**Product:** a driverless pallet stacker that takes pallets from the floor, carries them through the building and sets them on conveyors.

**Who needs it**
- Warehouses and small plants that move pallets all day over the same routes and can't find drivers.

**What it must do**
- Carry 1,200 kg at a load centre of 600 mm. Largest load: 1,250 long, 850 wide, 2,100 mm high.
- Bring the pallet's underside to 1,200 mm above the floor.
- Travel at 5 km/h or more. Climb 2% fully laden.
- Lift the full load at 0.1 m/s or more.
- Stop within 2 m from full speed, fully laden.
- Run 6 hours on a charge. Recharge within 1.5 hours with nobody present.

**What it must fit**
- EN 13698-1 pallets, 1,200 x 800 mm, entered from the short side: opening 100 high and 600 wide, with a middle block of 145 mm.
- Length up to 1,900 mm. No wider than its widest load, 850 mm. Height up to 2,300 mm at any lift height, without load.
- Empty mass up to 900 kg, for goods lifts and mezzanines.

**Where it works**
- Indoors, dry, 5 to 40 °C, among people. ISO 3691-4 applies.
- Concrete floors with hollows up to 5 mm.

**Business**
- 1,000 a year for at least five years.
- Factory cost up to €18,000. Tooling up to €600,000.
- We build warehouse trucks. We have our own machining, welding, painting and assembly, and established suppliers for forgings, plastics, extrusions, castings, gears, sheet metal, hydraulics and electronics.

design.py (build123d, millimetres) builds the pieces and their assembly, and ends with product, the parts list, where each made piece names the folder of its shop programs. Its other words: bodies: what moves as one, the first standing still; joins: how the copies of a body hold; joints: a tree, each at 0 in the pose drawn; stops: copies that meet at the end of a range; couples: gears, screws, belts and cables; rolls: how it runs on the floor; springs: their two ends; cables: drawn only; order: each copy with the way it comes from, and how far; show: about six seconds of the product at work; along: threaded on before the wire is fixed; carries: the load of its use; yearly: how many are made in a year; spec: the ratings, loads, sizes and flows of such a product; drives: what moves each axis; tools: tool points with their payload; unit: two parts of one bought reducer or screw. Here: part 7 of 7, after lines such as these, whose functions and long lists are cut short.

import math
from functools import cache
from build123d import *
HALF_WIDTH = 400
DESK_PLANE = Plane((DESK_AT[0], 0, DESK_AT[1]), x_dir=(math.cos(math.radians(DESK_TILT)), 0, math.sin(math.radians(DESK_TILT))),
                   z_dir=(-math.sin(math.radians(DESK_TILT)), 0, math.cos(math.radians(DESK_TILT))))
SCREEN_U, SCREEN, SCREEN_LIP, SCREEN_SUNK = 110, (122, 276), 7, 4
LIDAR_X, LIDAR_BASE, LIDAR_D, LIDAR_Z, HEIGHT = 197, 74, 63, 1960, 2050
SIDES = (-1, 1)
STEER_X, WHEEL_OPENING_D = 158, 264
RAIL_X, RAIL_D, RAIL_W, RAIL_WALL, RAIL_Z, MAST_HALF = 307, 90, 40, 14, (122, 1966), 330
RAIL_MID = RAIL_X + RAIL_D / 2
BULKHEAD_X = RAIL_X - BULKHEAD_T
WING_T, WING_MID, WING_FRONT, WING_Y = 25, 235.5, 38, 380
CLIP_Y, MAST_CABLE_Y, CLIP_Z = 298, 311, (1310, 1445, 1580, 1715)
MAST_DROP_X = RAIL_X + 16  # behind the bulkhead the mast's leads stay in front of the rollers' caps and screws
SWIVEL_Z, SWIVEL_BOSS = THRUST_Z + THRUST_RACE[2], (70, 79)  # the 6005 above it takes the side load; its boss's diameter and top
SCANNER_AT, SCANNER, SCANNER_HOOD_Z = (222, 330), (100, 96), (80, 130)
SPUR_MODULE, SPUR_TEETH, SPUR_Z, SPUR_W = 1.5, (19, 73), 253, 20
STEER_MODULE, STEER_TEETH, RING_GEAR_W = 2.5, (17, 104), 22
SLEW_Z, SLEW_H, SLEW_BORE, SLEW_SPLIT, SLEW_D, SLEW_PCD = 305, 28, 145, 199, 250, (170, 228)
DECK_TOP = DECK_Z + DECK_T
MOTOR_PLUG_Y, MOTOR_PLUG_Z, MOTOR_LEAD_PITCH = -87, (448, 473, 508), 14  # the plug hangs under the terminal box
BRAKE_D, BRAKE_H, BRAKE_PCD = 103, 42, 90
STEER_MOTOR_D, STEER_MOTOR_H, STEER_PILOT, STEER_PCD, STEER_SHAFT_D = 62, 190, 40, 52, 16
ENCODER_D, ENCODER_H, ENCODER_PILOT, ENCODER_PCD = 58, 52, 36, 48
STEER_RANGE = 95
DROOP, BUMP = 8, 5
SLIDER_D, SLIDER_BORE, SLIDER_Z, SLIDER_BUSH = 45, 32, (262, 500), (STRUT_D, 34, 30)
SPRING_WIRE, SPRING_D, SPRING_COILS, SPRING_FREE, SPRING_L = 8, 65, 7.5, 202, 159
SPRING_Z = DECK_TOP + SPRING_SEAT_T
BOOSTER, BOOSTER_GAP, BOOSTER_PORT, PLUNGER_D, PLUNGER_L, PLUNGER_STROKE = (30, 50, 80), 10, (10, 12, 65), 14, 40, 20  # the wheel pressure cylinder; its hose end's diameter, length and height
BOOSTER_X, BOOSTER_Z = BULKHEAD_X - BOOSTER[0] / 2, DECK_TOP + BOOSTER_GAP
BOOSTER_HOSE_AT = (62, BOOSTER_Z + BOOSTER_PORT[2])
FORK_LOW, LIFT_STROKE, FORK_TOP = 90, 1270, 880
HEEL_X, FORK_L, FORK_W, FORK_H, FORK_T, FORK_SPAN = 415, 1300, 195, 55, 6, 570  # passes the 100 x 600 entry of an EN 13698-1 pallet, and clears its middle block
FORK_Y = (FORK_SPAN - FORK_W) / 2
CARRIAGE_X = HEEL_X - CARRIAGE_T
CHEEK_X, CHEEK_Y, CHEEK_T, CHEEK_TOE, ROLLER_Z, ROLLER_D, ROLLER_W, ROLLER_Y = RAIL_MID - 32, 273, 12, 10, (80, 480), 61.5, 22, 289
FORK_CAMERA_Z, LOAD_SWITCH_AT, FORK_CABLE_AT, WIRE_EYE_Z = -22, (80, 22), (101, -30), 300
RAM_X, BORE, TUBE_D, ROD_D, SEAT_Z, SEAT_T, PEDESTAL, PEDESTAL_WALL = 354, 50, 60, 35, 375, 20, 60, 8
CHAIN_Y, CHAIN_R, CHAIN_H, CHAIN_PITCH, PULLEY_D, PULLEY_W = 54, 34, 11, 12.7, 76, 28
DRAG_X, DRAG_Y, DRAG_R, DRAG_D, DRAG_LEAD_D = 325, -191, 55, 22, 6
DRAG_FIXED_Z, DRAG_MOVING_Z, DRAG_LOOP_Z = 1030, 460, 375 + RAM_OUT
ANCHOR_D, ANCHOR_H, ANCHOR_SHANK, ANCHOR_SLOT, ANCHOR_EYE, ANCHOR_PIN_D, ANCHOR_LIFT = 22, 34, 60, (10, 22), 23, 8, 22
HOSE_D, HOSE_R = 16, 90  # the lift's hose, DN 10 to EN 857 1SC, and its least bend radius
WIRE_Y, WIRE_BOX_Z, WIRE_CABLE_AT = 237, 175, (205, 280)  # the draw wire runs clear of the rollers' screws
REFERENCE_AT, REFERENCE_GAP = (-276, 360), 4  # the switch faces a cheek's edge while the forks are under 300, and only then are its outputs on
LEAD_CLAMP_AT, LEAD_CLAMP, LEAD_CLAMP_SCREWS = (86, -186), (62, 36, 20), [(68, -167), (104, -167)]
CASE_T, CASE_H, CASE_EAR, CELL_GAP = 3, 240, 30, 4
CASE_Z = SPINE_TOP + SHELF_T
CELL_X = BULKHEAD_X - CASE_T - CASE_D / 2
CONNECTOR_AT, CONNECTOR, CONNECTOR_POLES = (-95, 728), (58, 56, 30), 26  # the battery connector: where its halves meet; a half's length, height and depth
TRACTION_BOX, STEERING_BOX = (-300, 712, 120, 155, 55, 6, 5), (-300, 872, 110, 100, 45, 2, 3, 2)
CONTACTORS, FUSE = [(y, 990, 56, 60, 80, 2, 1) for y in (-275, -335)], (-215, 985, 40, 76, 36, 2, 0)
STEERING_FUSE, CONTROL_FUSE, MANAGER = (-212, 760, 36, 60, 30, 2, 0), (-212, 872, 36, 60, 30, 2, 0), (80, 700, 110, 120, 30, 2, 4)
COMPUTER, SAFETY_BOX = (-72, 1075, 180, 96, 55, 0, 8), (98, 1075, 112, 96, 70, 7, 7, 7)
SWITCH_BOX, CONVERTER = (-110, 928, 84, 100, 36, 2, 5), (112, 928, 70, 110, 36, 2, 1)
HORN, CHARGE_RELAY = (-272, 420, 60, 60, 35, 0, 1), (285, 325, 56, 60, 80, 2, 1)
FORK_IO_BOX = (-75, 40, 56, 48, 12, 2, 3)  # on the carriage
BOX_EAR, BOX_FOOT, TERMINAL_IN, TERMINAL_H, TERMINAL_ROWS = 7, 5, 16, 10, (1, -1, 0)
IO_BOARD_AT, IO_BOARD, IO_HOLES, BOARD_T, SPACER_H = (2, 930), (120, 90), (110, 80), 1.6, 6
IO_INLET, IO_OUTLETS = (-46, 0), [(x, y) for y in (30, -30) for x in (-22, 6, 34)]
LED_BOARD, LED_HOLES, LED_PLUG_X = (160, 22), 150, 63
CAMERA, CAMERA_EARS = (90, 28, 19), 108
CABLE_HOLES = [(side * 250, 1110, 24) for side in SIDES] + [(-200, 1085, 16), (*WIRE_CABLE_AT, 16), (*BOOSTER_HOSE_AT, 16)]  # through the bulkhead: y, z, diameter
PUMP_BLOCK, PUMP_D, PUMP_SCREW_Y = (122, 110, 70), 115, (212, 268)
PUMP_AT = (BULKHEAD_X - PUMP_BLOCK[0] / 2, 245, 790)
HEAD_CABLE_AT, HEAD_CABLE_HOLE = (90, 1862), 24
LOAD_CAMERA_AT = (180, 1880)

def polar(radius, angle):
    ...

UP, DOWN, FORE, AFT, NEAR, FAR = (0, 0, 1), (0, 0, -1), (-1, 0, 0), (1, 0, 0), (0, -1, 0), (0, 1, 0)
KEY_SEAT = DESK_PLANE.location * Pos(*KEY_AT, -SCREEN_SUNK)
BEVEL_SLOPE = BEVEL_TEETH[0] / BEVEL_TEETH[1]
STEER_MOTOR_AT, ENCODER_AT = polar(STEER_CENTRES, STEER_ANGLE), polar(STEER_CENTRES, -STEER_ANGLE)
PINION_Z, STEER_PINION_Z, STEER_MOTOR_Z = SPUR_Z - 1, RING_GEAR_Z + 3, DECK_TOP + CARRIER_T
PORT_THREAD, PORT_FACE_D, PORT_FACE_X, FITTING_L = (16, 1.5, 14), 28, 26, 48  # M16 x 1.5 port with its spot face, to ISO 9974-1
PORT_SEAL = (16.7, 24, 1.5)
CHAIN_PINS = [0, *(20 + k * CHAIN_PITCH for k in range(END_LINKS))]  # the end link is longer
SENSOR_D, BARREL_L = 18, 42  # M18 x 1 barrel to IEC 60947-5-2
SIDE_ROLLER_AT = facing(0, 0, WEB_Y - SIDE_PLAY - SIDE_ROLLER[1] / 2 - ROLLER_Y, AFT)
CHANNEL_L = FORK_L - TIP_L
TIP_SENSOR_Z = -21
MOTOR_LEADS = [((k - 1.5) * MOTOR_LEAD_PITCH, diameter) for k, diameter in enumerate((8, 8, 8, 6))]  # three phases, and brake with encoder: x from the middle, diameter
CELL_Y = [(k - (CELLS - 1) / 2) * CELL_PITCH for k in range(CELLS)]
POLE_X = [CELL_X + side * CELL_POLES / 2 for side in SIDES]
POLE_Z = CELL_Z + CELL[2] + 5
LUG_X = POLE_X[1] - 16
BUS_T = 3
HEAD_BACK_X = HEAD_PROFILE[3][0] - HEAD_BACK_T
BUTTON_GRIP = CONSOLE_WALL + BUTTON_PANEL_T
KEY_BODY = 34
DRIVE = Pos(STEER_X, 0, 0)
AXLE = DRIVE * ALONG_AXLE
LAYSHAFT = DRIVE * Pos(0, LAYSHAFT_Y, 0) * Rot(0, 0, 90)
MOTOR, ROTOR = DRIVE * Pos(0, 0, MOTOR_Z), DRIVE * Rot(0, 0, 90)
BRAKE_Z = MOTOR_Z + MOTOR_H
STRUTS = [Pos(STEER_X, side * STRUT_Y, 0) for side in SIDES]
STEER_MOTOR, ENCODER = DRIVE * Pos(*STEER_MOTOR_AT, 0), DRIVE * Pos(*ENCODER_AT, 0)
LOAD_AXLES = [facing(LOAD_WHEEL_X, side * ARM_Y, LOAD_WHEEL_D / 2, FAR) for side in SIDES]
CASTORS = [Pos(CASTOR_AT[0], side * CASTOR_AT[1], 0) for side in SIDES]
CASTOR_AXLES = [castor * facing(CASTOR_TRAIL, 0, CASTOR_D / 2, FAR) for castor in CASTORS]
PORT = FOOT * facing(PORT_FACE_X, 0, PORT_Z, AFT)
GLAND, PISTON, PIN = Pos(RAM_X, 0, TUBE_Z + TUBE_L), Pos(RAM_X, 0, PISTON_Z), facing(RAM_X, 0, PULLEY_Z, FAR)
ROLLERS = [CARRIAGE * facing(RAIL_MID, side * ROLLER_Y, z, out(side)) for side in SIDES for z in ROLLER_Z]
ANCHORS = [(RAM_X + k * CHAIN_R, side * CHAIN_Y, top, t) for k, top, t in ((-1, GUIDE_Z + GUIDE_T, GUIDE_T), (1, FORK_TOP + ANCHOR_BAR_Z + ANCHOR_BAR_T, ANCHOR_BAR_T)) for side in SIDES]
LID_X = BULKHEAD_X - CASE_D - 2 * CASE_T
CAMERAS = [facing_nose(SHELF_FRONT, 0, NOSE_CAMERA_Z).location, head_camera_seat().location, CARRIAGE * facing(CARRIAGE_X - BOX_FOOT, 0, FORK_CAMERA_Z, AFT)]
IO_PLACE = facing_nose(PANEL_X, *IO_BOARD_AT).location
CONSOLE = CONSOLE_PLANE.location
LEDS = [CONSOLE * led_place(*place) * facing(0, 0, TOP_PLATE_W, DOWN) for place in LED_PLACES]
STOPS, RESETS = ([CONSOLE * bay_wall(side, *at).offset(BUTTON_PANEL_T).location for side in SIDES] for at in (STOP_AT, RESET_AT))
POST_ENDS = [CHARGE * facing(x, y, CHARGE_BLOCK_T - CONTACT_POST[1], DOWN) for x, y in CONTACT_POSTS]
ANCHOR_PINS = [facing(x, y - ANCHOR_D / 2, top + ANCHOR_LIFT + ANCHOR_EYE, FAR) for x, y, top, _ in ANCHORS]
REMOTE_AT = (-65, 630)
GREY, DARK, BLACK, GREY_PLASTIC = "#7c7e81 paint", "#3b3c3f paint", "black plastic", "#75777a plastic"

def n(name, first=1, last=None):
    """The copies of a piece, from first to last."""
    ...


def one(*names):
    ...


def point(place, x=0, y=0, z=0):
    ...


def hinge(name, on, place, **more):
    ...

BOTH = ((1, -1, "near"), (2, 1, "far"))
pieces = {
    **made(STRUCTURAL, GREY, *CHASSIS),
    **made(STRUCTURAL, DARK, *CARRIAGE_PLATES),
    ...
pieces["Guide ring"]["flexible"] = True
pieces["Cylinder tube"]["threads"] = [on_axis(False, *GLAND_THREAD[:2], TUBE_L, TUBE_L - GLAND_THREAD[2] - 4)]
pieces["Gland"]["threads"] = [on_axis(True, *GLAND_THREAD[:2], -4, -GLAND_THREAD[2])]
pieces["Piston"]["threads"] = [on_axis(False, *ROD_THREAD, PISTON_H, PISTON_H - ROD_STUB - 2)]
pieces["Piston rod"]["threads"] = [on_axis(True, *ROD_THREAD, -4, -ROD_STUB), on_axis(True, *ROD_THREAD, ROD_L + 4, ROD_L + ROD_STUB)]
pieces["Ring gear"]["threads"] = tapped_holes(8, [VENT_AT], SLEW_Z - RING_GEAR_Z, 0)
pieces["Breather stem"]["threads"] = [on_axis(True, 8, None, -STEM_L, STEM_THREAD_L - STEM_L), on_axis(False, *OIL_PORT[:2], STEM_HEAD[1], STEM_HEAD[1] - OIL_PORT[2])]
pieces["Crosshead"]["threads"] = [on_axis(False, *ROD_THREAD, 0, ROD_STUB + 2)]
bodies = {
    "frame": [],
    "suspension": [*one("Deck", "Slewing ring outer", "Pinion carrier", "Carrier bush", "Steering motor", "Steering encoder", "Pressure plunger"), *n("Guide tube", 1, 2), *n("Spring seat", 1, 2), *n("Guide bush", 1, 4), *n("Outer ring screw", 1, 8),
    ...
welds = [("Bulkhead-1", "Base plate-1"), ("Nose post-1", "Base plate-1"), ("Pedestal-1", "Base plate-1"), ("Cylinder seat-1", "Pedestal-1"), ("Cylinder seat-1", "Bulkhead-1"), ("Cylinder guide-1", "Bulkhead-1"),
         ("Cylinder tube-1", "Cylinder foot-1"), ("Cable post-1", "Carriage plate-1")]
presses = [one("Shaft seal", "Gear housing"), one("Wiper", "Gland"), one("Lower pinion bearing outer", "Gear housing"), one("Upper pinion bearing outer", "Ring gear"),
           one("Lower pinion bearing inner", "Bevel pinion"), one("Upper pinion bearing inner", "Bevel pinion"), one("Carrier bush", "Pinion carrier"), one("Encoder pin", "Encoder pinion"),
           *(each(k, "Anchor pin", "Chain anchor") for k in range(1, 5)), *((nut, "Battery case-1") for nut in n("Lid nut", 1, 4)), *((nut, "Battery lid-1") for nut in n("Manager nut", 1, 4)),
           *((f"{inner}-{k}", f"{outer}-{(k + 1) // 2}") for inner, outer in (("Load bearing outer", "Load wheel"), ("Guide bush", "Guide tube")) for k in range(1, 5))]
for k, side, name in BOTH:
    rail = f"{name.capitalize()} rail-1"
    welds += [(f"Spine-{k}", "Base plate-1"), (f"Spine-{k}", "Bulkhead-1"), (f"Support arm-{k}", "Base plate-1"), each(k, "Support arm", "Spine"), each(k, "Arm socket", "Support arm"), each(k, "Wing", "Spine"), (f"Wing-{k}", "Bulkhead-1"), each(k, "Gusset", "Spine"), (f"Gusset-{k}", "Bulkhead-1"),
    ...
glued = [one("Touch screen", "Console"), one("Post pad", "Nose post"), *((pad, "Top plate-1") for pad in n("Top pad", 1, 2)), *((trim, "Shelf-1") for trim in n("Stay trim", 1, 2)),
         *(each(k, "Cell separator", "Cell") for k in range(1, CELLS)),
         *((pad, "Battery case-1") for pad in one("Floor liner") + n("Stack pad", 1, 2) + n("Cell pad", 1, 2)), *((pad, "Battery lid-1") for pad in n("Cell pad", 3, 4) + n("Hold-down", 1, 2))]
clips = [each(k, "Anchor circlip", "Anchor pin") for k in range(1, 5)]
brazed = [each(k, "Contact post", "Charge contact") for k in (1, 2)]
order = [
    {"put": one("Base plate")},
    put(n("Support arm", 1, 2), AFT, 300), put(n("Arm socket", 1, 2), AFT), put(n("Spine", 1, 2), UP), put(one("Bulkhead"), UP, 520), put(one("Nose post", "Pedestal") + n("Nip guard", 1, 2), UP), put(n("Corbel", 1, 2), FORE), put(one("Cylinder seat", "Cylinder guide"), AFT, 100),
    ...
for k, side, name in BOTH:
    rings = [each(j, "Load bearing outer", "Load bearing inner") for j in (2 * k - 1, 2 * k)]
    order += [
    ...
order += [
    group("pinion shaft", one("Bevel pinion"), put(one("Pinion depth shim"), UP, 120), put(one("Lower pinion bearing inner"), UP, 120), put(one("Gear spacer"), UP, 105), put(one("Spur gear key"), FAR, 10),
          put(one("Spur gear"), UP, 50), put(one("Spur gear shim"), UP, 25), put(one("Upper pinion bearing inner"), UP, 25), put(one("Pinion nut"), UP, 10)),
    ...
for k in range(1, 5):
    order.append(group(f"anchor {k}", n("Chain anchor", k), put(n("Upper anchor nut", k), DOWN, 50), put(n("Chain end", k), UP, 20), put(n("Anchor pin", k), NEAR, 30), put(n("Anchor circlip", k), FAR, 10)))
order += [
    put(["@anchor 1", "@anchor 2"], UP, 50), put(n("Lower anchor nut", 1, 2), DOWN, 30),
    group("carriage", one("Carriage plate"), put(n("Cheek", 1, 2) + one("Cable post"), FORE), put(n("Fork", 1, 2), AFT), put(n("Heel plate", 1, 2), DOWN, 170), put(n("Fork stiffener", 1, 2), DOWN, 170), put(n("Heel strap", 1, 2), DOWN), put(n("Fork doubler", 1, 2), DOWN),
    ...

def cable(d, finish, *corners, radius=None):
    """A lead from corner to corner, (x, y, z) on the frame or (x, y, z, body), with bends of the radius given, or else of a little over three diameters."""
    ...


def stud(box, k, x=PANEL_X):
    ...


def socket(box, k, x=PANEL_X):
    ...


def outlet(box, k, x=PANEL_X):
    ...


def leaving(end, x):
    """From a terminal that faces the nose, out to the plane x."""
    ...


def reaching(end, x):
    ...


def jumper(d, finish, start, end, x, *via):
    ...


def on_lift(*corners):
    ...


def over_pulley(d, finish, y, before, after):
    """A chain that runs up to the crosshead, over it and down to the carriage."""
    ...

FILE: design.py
def hanging(d, finish, before, after):
    """The energy chain, or the lead within it: down from the bulkhead, round the loop, which rises as the ram does, and up to the carriage."""
    turn = [["ram", [DRAG_X, round(DRAG_Y - dy, 1), round(DRAG_LOOP_Z - dz, 1)], [0, round(dz / DRAG_R, 3), round(-dy / DRAG_R, 3)]] for dy, dz in (polar(DRAG_R, a) for a in range(0, 181, 45))]
    return {"d": d, "finish": finish, "through": [*before, *turn, *after]}


def motor_loop(x, d, finish, *onward):
    """From the steered motor's plug down into a loop that is long enough for full lock, and up through the clamp."""
    low, (clamp_x, clamp_y) = DECK_TOP + 32, LEAD_CLAMP_AT
    return cable(d, finish, (STEER_X + x, MOTOR_PLUG_Y, MOTOR_PLUG_Z[0], "steering"), (STEER_X + x, MOTOR_PLUG_Y, low, "steering"), (clamp_x + x, clamp_y, low), (clamp_x + x, clamp_y, CASE_Z + 70), *onward)


def down_the_mast(side, y, hole_y):
    """From under the crossmember, down a rail's front and through the bulkhead."""
    x, z = RAIL_X - 5.5, CABLE_HOLES[0][1]
    return [(x, side * y, 1790), (x, side * y, 1285), (x + 1.5, side * (y - 45), 1258), (MAST_DROP_X, side * hole_y, 1205), (MAST_DROP_X, side * hole_y, z)]


def from_the_head(side):
    y, z = HEAD_CABLE_AT
    return [(HEAD_BACK_X - 30, side * (y - 31), z + 14), (HEAD_BACK_X + 15, side * (y + 14), z - 6), (HEAD_BACK_X + 16, side * 180, z - 6), (RAIL_X - 5.5, side * 232, z + 2)]


RED, LEAD, DATA, MAINS_D = "red rubber", "black rubber", "green rubber", 10
PLUS, MINUS = ((LUG_X, y, POLE_Z + 14) for y in (CELL_Y[0], CELL_Y[-1]))

B_PLUS, PUMP_RETURN, B_MINUS = (stud(TRACTION_BOX, k) for k in (0, 4, 5))
INLET, *OUTLETS = (point(IO_PLACE, x, y, SPACER_H + BOARD_T) for x, y in (IO_INLET, *IO_OUTLETS))
PUMP_POLES = [(PUMP_AT[0] - 25, PUMP_AT[1] + dy, PUMP_AT[2] + PUMP_BLOCK[2] + 202) for dy in (-20, 20)]
CHARGE_POLES = [point(end, LUG_X - POLE_X[1], 0, 14) for end in POST_ENDS]
CHAIN_TOP = ANCHOR_LIFT + ANCHOR_EYE + CHAIN_PINS[-1] + CHAIN_H / 2
VALVE_END = [point(PORT, z=PORT_SEAL[2] + FITTING_L + reach) for reach in (0, 62)]
TEE = (RAIL_X + 17, PUMP_AT[1] - 5, PUMP_AT[2] + PUMP_BLOCK[2] / 2)
FORK_CAMERA_X, FORK_CAMERA_TOP = CARRIAGE_X - BOX_FOOT, FORK_CAMERA_Z + CAMERA[1] / 2
CARRIAGE_HOLE, MAST_HOLE_Z = CABLE_HOLES[2][:2], CABLE_HOLES[0][1]
CELLS_MINUS, LOAD_MINUS = (stud(MANAGER, k, LID_X) for k in (0, 1))
(SOCKET_PLUS, SOCKET_MINUS), (PLUG_PLUS, PLUG_MINUS) = ([(LID_X - CONNECTOR[2] / 2, CONNECTOR_AT[0] + dy, CONNECTOR_AT[1] - side * CONNECTOR_POLES / 2) for side in SIDES] for dy in (CONNECTOR[0], 10 - CONNECTOR[0]))
FUSED, SWITCHED, KEY_FEED = stud(FUSE, 0), stud(CONTACTORS[1], 0), stud(CONTROL_FUSE, 1)
FORK_PORTS, FORK_INPUTS = [stud(FORK_IO_BOX, k, CARRIAGE_X) for k in range(2)], [socket(FORK_IO_BOX, k, CARRIAGE_X) for k in range(3)]
FORK_CROSSING_X = CARRIAGE_X - 2.5  # flat on the plate, past the cylinder's seat and guide
CELL_TAPS = [(POLE_X[1], CELL_Y[0]), *((POLE_X[k % 2], y) for k, y in enumerate(CELL_Y[1:])), (POLE_X[1], CELL_Y[-1])]
LOOM, TAP_Z = (CELL_X, 0, CASE_Z + CASE_H + 12), CASE_Z + CASE_H - 6
led_plug = lambda k, end: [point(LEDS[k], end * LED_PLUG_X, 0, SPACER_H + BOARD_T + lift) for lift in (0, 24)]

# Rails. Battery: 8 LFP cells, 25.6 V, 130 Ah, 250 A for 30 s. Its manager lies in the minus lead and watches each cell; the key switch turns it, and so the truck, on and off.
#   Both poles go through the battery connector, which is pulled for service, then the plus through the main fuse: 160 A, as the 35 mm2 leads bear; it passes 230 A for the 10 s of a lift.
#   The controllers share a limit of 230 A over CAN: while the pump runs (130 A, 145 at the relief valve), the truck only creeps, with 45 A of traction; steering takes 30 A at most, logic 8 A.
#   Charging, 130 A: side contacts, copper posts, charge contactor, main fuse. The manager closes that contactor, and wakes on the charger's voltage in the same lead, so a flat battery is charged too.
#   Drives, behind two main contactors in series: traction and pump controller, 200 A each; steering controller 40 A (fuse 50 A, 6 mm2).
#   Logic, fuse 15 A: the key lines of both controllers, which keep them awake and precharge them before the contactors close; and 24 V 8 A from the isolated converter, shared out by the
#   distribution board to six fused outlets: safety controller, computer, the safety controller's safe outputs, its signal outputs, screen, network unit.
# Traction motor: three phases of 16 mm2 from the traction controller, 75 A rated, 180 A peak. Its brake (1 A), encoder and thermistor share one lead to the safety controller, which passes speed and
#   temperature on. The four leads hang in a loop between the motor's plug and the clamp on the shelf.
# Pump motor: plus from the contactors, minus through the controller's chopper; lowering valve and pressure sensor: one lead to the controller, which shuts the valve when the pressure shows slack chains,
#   and stops the pump when it reaches the relief valve's 150 bar. By the same pressure it counts the laden lifts, and refuses more at the number that the heel weld's test allows, until the carriage is replaced.
# Steering motor: one lead from the steering controller, 15 A rated, 30 A peak. Steering encoder, scanners, stop and reset buttons: a lead each to the safety controller, two channels.
# Stop: the safety controller takes the torque off both controllers, releases its own output to the brake, which sets, and then opens both contactors without current, which shuts the lowering valve too.
#   It reads each contactor's mirror contact in the coil's lead, and allows no restart if one has stuck. A scanner's warning field only slows the truck.
# Horn and the two halves of the light strip: a switched signal output of the safety controller each, which the computer sounds and flashes for start, turn, reverse and fault.
# Height encoder and reference switch: a lead each to the safety controller, two channels, which checks one against the other and passes the height on. With the forks over 300, a broken wire or lead,
#   or the two at odds, it holds travel to 0.3 m/s and steering to 30 deg/s; below that, it limits the speed by the steering angle to 0.1 g. It stops the pump short of the top stop.
# Battery manager, controllers, screen and remote control: CAN or data to the computer. Cameras and lidar: Ethernet with power from the network unit.
# The carriage's lead ends at the fork input module, which reads the tip sensors and the load sensor and passes the Ethernet on to the fork camera. There is no fan.
cables = [
    cable(MAINS_D, RED, PLUS, (*PLUS[:2], 845), (130, 5, 845), (SOCKET_PLUS[0], 5, 820), (SOCKET_PLUS[0], 5, SOCKET_PLUS[2]), SOCKET_PLUS),
    cable(MAINS_D, LEAD, *leaving(CELLS_MINUS, 32), (32, CELLS_MINUS[1], 848), (*MINUS[:2], 848), MINUS),
    cable(MAINS_D, LEAD, *leaving(LOAD_MINUS, 32), (32, 5, SOCKET_MINUS[2]), (SOCKET_MINUS[0], 0, SOCKET_MINUS[2]), SOCKET_MINUS),
    cable(MAINS_D, RED, PLUG_PLUS, (PLUG_PLUS[0], stud(FUSE, 1)[1], PLUG_PLUS[2]), *reaching(stud(FUSE, 1), PLUG_PLUS[0])),
    cable(MAINS_D, LEAD, PLUG_MINUS, (PLUG_MINUS[0], B_MINUS[1], PLUG_MINUS[2]), *reaching(B_MINUS, 150)),
    jumper(MAINS_D, RED, FUSED, stud(CONTACTORS[0], 1), 150), jumper(MAINS_D, RED, stud(CONTACTORS[0], 0), stud(CONTACTORS[1], 1), 160), jumper(MAINS_D, RED, SWITCHED, B_PLUS, 165),
    *(cable(1.5, LEAD, (x, y, POLE_Z + BUS_T + 6), (x, y, TAP_Z), (x, 0, TAP_Z), (CELL_X, 0, TAP_Z), LOOM) for x, y in CELL_TAPS),
    cable(6, LEAD, LOOM, (CELL_X, 0, 836), (45, socket(MANAGER, 0)[1], 836), *reaching(socket(MANAGER, 0, LID_X), 45)),
    cable(4, LEAD, point(CONSOLE * KEY_SEAT, z=-KEY_BODY), point(CONSOLE * KEY_SEAT, z=-95), (45, socket(MANAGER, 2)[1], 930), *reaching(socket(MANAGER, 2, LID_X), 45)),
    cable(MAINS_D, RED, *leaving(SWITCHED, 135), (135, -270, 1075), (135, PUMP_POLES[0][1], 1098), (*PUMP_POLES[0][:2], 1098), PUMP_POLES[0]),
    cable(MAINS_D, LEAD, *leaving(PUMP_RETURN, 118), (118, PUMP_RETURN[1], 1060), (118, PUMP_POLES[1][1], 1060), (150, PUMP_POLES[1][1], 1112), (*PUMP_POLES[1][:2], 1112), PUMP_POLES[1]),
    cable(MAINS_D, RED, CHARGE_POLES[0], (CHARGE_POLES[0][0], 305, CHARGE_POLES[0][2]), (150, 299, 410), *reaching(stud(CHARGE_RELAY, 1, BULKHEAD_X), 150)),
    cable(MAINS_D, RED, *leaving(stud(CHARGE_RELAY, 0, BULKHEAD_X), 100), (100, 250, 420), (100, 195, 520), (100, 195, 880), (100, 60, 900), *reaching(FUSED, 100)),
    cable(MAINS_D, LEAD, CHARGE_POLES[1], (CHARGE_POLES[1][0], 290, CHARGE_POLES[1][2]), (84, 250, CHARGE_POLES[1][2]), (84, 195, 530), (84, 195, 880), (84, B_MINUS[1], 880), *reaching(B_MINUS, 130)),
    *(motor_loop(x, d, "orange rubber", (170, stud(TRACTION_BOX, k + 1)[1], 680), *reaching(stud(TRACTION_BOX, k + 1), 170)) for k, (x, d) in enumerate(MOTOR_LEADS[:3])),
    motor_loop(*MOTOR_LEADS[3], "yellow rubber", (125, -180, 700), (125, -180, 960), *reaching(outlet(SAFETY_BOX, 1), 160)),
    cable(4, LEAD, (STEER_X, -27, BRAKE_Z + BRAKE_H + 12, "steering"), (STEER_X, MOTOR_PLUG_Y, BRAKE_Z + BRAKE_H + 12, "steering"), (STEER_X, MOTOR_PLUG_Y, MOTOR_PLUG_Z[2], "steering")),
    cable(3, LEAD, (STEER_X, -BRAKE_D / 2, BRAKE_Z + 24, "steering"), (STEER_X, MOTOR_PLUG_Y + 28, BRAKE_Z + 24, "steering")),
    jumper(5, RED, SWITCHED, stud(STEERING_FUSE, 0), 176), jumper(5, RED, stud(STEERING_FUSE, 1), stud(STEERING_BOX, 0), 192), jumper(5, LEAD, B_MINUS, stud(STEERING_BOX, 1), 205),
    cable(8, LEAD, *leaving(socket(STEERING_BOX, 0), 146), (146, -335, 620), (208, -290, 485), (208, -140, 485), (282, -95, 485), (282, 20, 485),
          *((STEER_X + STEER_MOTOR_AT[0], STEER_MOTOR_AT[1] - STEER_MOTOR_D / 2 - dy, 485, "suspension") for dy in (22, 0))),
    jumper(4, RED, FUSED, stud(CONTROL_FUSE, 0), 218), jumper(4, RED, KEY_FEED, stud(CONVERTER, 0), 195), jumper(4, LEAD, B_MINUS, stud(CONVERTER, 1), 200, (200, -200, 880)),
    jumper(4, RED, KEY_FEED, socket(TRACTION_BOX, 0), 184), jumper(4, RED, KEY_FEED, outlet(STEERING_BOX, 1), 212),
    jumper(5, LEAD, socket(CONVERTER, 0), INLET, 226),
    *(jumper(4, LEAD, OUTLETS[k], end, x) for k, end, x in ((0, socket(SAFETY_BOX, 0), 190), (1, socket(COMPUTER, 4), 208), (2, outlet(SAFETY_BOX, 5), 180), (3, outlet(SAFETY_BOX, 6), 172), (5, socket(SWITCH_BOX, 4), 228))),
    cable(4, LEAD, *leaving(OUTLETS[4], 165), point(CONSOLE * DESK_PLANE.location, SCREEN_U, -60, -75), point(CONSOLE * DESK_PLANE.location, SCREEN_U, -60, -SCREEN_SUNK - 18)),
    *(cable(4, LEAD, *leaving(outlet(SAFETY_BOX, k), 150), *led_plug(j, side)[::-1]) for k, j, side in ((3, 0, -1), (4, 1, 1))),
    *(cable(4, LEAD, *led_plug(j, -side), *led_plug(j + 2, side)[::-1]) for j, side in ((0, -1), (1, 1))),
    cable(4, LEAD, *leaving(outlet(SAFETY_BOX, 2), 140), (140, -205, 860), (212, -290, 600), (212, -290, 470), *reaching(socket(HORN, 0, BULKHEAD_X), 215)),
    *(jumper(4, "yellow rubber", socket(box, 0), socket(SAFETY_BOX, k), x) for box, k, x in zip(CONTACTORS, (1, 3), (175, 168))),
    jumper(4, "yellow rubber", socket(TRACTION_BOX, 4), socket(SAFETY_BOX, 5), 168, (168, -215, 900)), jumper(4, "yellow rubber", outlet(STEERING_BOX, 0), outlet(SAFETY_BOX, 0), 156),
    jumper(5, DATA, socket(TRACTION_BOX, 2), socket(STEERING_BOX, 1), 155), jumper(5, DATA, socket(STEERING_BOX, 2), socket(COMPUTER, 0), 188),
    jumper(5, DATA, socket(SAFETY_BOX, 2), socket(COMPUTER, 7), 183), jumper(5, DATA, socket(COMPUTER, 1), socket(SWITCH_BOX, 0), 205),
    cable(5, DATA, *leaving(socket(MANAGER, 1, LID_X), 45), (45, socket(MANAGER, 1)[1], 910), *reaching(socket(COMPUTER, 5), 190)),
    cable(4, LEAD, *leaving(socket(CHARGE_RELAY, 0, BULKHEAD_X), 70), (70, 195, 530), (45, 195, 620), *reaching(socket(MANAGER, 3, LID_X), 45)),
    cable(5, LEAD, *leaving((PUMP_AT[0] - PUMP_BLOCK[0] / 2 - 55, PUMP_AT[1] - 28, PUMP_AT[2] + PUMP_BLOCK[2] / 2), 75), (75, -280, 825), *reaching(socket(TRACTION_BOX, 1), 110)),
    cable(5, DATA, *((STEER_X + ENCODER_AT[0], ENCODER_AT[1], DECK_TOP + ENCODER_H + dz, "suspension") for dz in (12, 45)), (208, -132, 455), (208, -265, 455), (200, -265, 600), (200, -190, 890), *reaching(socket(SAFETY_BOX, 4), 168)),
    *(cable(6, "yellow rubber", (SCANNER_AT[0], side * (SCANNER_AT[1] - 18), WING_MID - WING_T / 2), (SCANNER_AT[0], side * (SCANNER_AT[1] - 18), 274), (85, side * 295, 274), (85, side * 295, 1010), *reaching(stud(SAFETY_BOX, k), 150))
      for k, side in ((2, -1), (3, 1))),
    *(cable(4, "yellow rubber", point(place, 0, 0, -BUTTON_GRIP - 45), point(place, 0, 0, -BUTTON_GRIP - 90), point(CONSOLE, u, side * 200, -15), *reaching(stud(SAFETY_BOX, k), 178))
      for places, u, inputs in ((STOPS, 235, (0, 5)), (RESETS, 180, (1, 4))) for place, side, k in zip(places, SIDES, inputs)),
    cable(5, DATA, point(CONSOLE * DESK_PLANE.location, SCREEN_U, -87, -SCREEN_SUNK - 18), point(CONSOLE * DESK_PLANE.location, SCREEN_U, -87, -75), *reaching(socket(COMPUTER, 2), 195)),
    cable(4, LEAD, (LID_X - 15, REMOTE_AT[0] + 45, REMOTE_AT[1] + 31), (LID_X - 15, REMOTE_AT[0] + 45, REMOTE_AT[1] + 55), (60, REMOTE_AT[0] + 45, 700), (60, REMOTE_AT[0] + 45, 870), *reaching(socket(COMPUTER, 3), 130)),
    cable(6, DATA, point(CAMERAS[0]), point(CAMERAS[0], 0, 0, -25), (50, -10, 835), *reaching(socket(SWITCH_BOX, 3), 140)),
    cable(5, "yellow rubber", (330, 228, WIRE_BOX_Z + 36), (330, 228, 230), (330, *WIRE_CABLE_AT), (250, *WIRE_CABLE_AT), (200, 245, WIRE_CABLE_AT[1]), (95, 245, WIRE_CABLE_AT[1]), (95, 245, 400), (114, 190, 520), (114, 190, 950),
          *reaching(socket(SAFETY_BOX, 6), 145)),
    cable(4, "yellow rubber", (CHEEK_X - REFERENCE_GAP - BARREL_L, *REFERENCE_AT), (240, *REFERENCE_AT), (225, -290, 400), (225, -290, 580), (192, -275, 615), (192, -200, 880),
          *reaching(stud(SAFETY_BOX, 6), 162)),
    cable(8, LEAD, (LIDAR_X, 0, LIDAR_Z), (LIDAR_X, 0, 1900), *from_the_head(1), *down_the_mast(1, MAST_CABLE_Y, 246), (240, 245, MAST_HOLE_Z), (185, 170, 1085), (150, 60, 990), *reaching(socket(SWITCH_BOX, 2), 150)),
    cable(6, LEAD, (RAIL_X + 22, LOAD_CAMERA_AT[0] + 30, 1835), (RAIL_X + 22, 245, 1835), (RAIL_X - 5.5, 280, 1825), *down_the_mast(1, MAST_CABLE_Y + 10, 254), (240, 255, MAST_HOLE_Z), (175, 175, 1075), (138, 60, 1000), *reaching(stud(SWITCH_BOX, 1), 138)),
    cable(8, LEAD, point(CAMERAS[1]), point(CAMERAS[1], 0, 0, -28), (205, -30, 1905), *from_the_head(-1), *down_the_mast(-1, MAST_CABLE_Y, 250), (212, -250, MAST_HOLE_Z), (200, -185, 1000), *reaching(socket(SWITCH_BOX, 1), 212)),
    hanging(DRAG_LEAD_D, DATA,
            cable(DRAG_LEAD_D, DATA, *leaving(stud(SWITCH_BOX, 0), 190), (215, *CARRIAGE_HOLE), (DRAG_X + 5, *CARRIAGE_HOLE), (DRAG_X, DRAG_Y - DRAG_R, CARRIAGE_HOLE[1]), (DRAG_X, DRAG_Y - DRAG_R, DRAG_FIXED_Z))["through"],
            cable(DRAG_LEAD_D, DATA, *on_lift((DRAG_X, DRAG_Y + DRAG_R, DRAG_MOVING_Z), (DRAG_X, DRAG_Y + DRAG_R, 508), (DRAG_X, -180, 508), (390, -250, 508), (390, -250, 190), (354, -230, 150), (354, -170, 90),
                                              *reaching(FORK_PORTS[0], 354)))["through"]),
    cable(4, DATA, *on_lift(*leaving(FORK_PORTS[1], 364), (366, -62, 8), (FORK_CAMERA_X + 3, -42, 14), (FORK_CAMERA_X + 3, -42, FORK_CAMERA_TOP))),
    *(cable(4, LEAD, *on_lift(*leaving(FORK_INPUTS[k], 364), *way, (378, side * FORK_CABLE_AT[0], FORK_CABLE_AT[1]), (HEEL_X + CHANNEL_L - 45, side * FORK_CABLE_AT[0], FORK_CABLE_AT[1]),
                              (HEEL_X + CHANNEL_L + 60, side * FORK_Y, TIP_SENSOR_Z), (HEEL_X + FORK_L - 42, side * FORK_Y, TIP_SENSOR_Z)))
      for k, side, way in ((0, -1, [(364, -96, -10)]), (1, 1, [(366, -75, -3), (FORK_CROSSING_X, -58, -3), (FORK_CROSSING_X, 58, -3), (372, 84, -12)]))),
    cable(4, LEAD, *on_lift((HEEL_X - 42, *LOAD_SWITCH_AT), (358, *LOAD_SWITCH_AT), (362, LOAD_SWITCH_AT[0], 58), (FORK_CROSSING_X, 58, 58), (FORK_CROSSING_X, -34, 58), (366, -52, 58), *reaching(FORK_INPUTS[2], 364))),
    hanging(DRAG_D, BLACK, [["frame", [DRAG_X, DRAG_Y - DRAG_R, DRAG_FIXED_Z], list(DOWN)]], [["lift", [DRAG_X, DRAG_Y + DRAG_R, FORK_TOP + DRAG_MOVING_Z], list(UP)]]),
    cable(1, "stainless steel", (RAIL_MID, WIRE_Y, WIRE_BOX_Z + 50), *on_lift((RAIL_MID, WIRE_Y, WIRE_EYE_Z - 5))),
    cable(HOSE_D, LEAD, *VALVE_END, (*TEE[:2], 640), (*TEE[:2], TEE[2] - 11), radius=HOSE_R),
    cable(6, LEAD, (TEE[0], TEE[1] - 11, TEE[2]), (TEE[0], 170, TEE[2]), (RAIL_X + 23, BOOSTER_HOSE_AT[0], 560), (RAIL_X + 23, *BOOSTER_HOSE_AT), (BOOSTER_X - 4, *BOOSTER_HOSE_AT),
          (BOOSTER_X - 4, BOOSTER[1] / 2 + BOOSTER_PORT[1], BOOSTER_HOSE_AT[1])),
    *(over_pulley(10, "blackened steel", y, [[f"chain end {k}", [RAM_X - CHAIN_R, y, ANCHORS[0][2] + CHAIN_TOP], list(UP)]], [[f"chain end {k + 2}", [RAM_X + CHAIN_R, y, ANCHORS[2][2] + CHAIN_TOP], list(DOWN)]])
      for k, side, _ in BOTH for y in (side * CHAIN_Y - 5, side * CHAIN_Y + 5)),
]
LOAD_CENTRE, PAYLOAD_KG = 600, 1200
LIFT_RANGE = [FORK_LOW - FORK_TOP, FORK_LOW + LIFT_STROKE - FORK_TOP]
product = {
    "name": "Autonomous pallet stacker",
    "yearly": 1000,
    "pieces": pieces,
    "bodies": bodies,
    "joins": [*([*pair, kind] for kind, pairs in (("weld", welds), ("press", presses), ("glue", glued), ("snap", clips), ("braze", brazed)) for pair in pairs),
              ["Remote control-1", "Battery lid-1", "magnet"], ["Pressure plunger-1", "Deck-1", "rests"], ["Cylinder foot-1", "Cylinder seat-1", "rests"]],  # the chains' pull holds its spigot in the seat

    "joints": [
        {"name": "suspension", "type": "slide", "on": "frame", "moves": "suspension", "at": [STEER_X, 0, sum(SLIDER_Z) / 2], "axis": list(UP), "range": [-DROOP, BUMP]},  # it droops only into a hollow of the floor
        hinge("steering", "suspension", DRIVE * Pos(0, 0, SLEW_Z + SLEW_H / 2), range=[-STEER_RANGE, STEER_RANGE]),
        hinge("traction", "steering", AXLE),
        hinge("layshaft", "steering", LAYSHAFT * Pos(0, 0, SPUR_Z)),
        hinge("rotor", "steering", MOTOR),
        hinge("steering pinion", "suspension", STEER_MOTOR * Pos(0, 0, STEER_MOTOR_Z)),
        hinge("encoder pinion", "suspension", ENCODER * Pos(0, 0, DECK_TOP)),
        {"name": "lift", "type": "slide", "on": "frame", "moves": "lift", "at": [RAIL_MID, 0, FORK_TOP], "axis": list(UP), "range": LIFT_RANGE},
        {"name": "ram", "type": "slide", "on": "frame", "moves": "ram", "at": point(PISTON), "axis": list(UP), "range": [end / 2 for end in LIFT_RANGE]},
        *(hinge(f"chain end {k + 1}", "frame" if k < 2 else "lift", pin * Pos(0, 0, ANCHOR_D / 2), range=[-2, 2], holds_by="load") for k, pin in enumerate(ANCHOR_PINS)),  # the chain's pull keeps it in line
        *(hinge(f"roller {k + 1}", "lift", roller * Pos(0, 0, ROLLER_W / 2)) for k, roller in enumerate(ROLLERS)),
        *(hinge(f"side roller {k + 1}", "lift", roller * SIDE_ROLLER_AT) for k, roller in enumerate(ROLLERS)),
        *(joint for k, side, name in BOTH for joint in (
            hinge(f"{name} pulley", "ram", PIN * Pos(0, 0, side * CHAIN_Y)), hinge(f"{name} load wheel", "frame", LOAD_AXLES[k - 1]),
            hinge(f"{name} swivel", "frame", CASTORS[k - 1] * Pos(0, 0, SWIVEL_Z)), hinge(f"{name} castor", f"{name} swivel", CASTOR_AXLES[k - 1]))),
    ],
    "stops": [{"joint": "lift", "at": LIFT_RANGE[0], "between": one("Carriage plate", "Support arm")}, {"joint": "lift", "at": LIFT_RANGE[1], "between": ["Mast roller outer-2", "Rail stop-1"]},
              {"joint": "ram", "at": LIFT_RANGE[0] / 2, "between": one("Piston", "Cylinder foot")}, {"joint": "ram", "at": LIFT_RANGE[1] / 2, "between": one("Piston", "Gland")},
              {"joint": "suspension", "at": -DROOP, "between": one("Deck", "Spine")}, {"joint": "suspension", "at": BUMP, "between": one("Guide tube", "Spring cap")}],
    "springs": [{"copy": f"Drive spring-{k}", "from": ["suspension", point(STRUTS[k - 1], z=SPRING_Z)], "to": ["frame", point(STRUTS[k - 1], z=SPRING_Z + SPRING_L)]} for k in (1, 2)],
    "couples": [
        {"follows": "layshaft", "drive": "traction", "ratio": 1 / BEVEL_SLOPE, "between": one("Bevel pinion", "Crown wheel"), "unit": True},  # a matched pair that is bought without a case
        {"follows": "rotor", "drive": "layshaft", "ratio": -SPUR_TEETH[1] / SPUR_TEETH[0], "between": one("Motor pinion", "Spur gear")},
        {"follows": "steering pinion", "drive": "steering", "ratio": -STEER_TEETH[1] / STEER_TEETH[0], "between": one("Steering pinion", "Ring gear")},
        {"follows": "encoder pinion", "drive": "steering", "ratio": -STEER_TEETH[1] / STEER_TEETH[0], "between": one("Encoder pinion", "Ring gear")},
        {"follows": "ram", "drive": "lift", "ratio": 0.5, "cable": True},  # it is the ram that drives the carriage, through the two chains
    ],
    "rolls": {"along": list(AFT), "driven_by": "traction",
              "wheels": [["traction", "Drive tyre-1"], *([f"{name} {joint}", f"{piece}-{k}"] for k, _, name in BOTH for joint, piece in (("load wheel", "Load wheel"), ("castor", "Castor wheel")))]},
    "drives": [
        {"joint": "traction", "by": one("Motor stator", "Motor rotor"), "rated": 95, "peak": 230, "speed": 830, "brake": True},
        {"joint": "steering", "by": one("Steering motor", "Steering motor shaft"), "rated": 150, "peak": 300, "speed": 90},
        {"joint": "lift", "by": one("Cylinder tube", "Piston"), "rated": 13700, "peak": 15500, "speed": 125, "brake": True},  # no brake: check valve and burst valve hold the load
    ],
    "tools": [{"on": "Fork-1", "at": [HEEL_X + LOAD_CENTRE, 0, FORK_TOP], "payload_kg": PAYLOAD_KG}],  # the load centre, midway between the forks
    "carries": [{"on": n("Fork", 1, 2), "newtons": PAYLOAD_KG * 9.81}],
    "cables": cables,
    "order": order,
    "show": [{"move": {"lift": LIFT_RANGE[0]}, "seconds": 1.2}, {"move": {"traction": 300}, "seconds": 1.2}, {"move": {"lift": LIFT_RANGE[1]}, "seconds": 1.6},
             {"move": {"traction": 0}, "seconds": 1}, {"move": {"steering": STEER_RANGE}, "seconds": 0.6}, {"move": {"steering": 0, "lift": 0}, "seconds": 0.8}],
    "spec": {"size": [HEEL_X + FORK_L, 2 * HALF_WIDTH, HEIGHT], "volts": 25.6, "run_hours": 6,
             "loads": [{"in": "Cylinder tube-1", "bar": 165}, {"joint": "traction", "newton_metres": 276}, {"joint": "steering", "newton_metres": 300}],  # relief valve at full flow, brake, steering motor
             "grams": 650000},
}
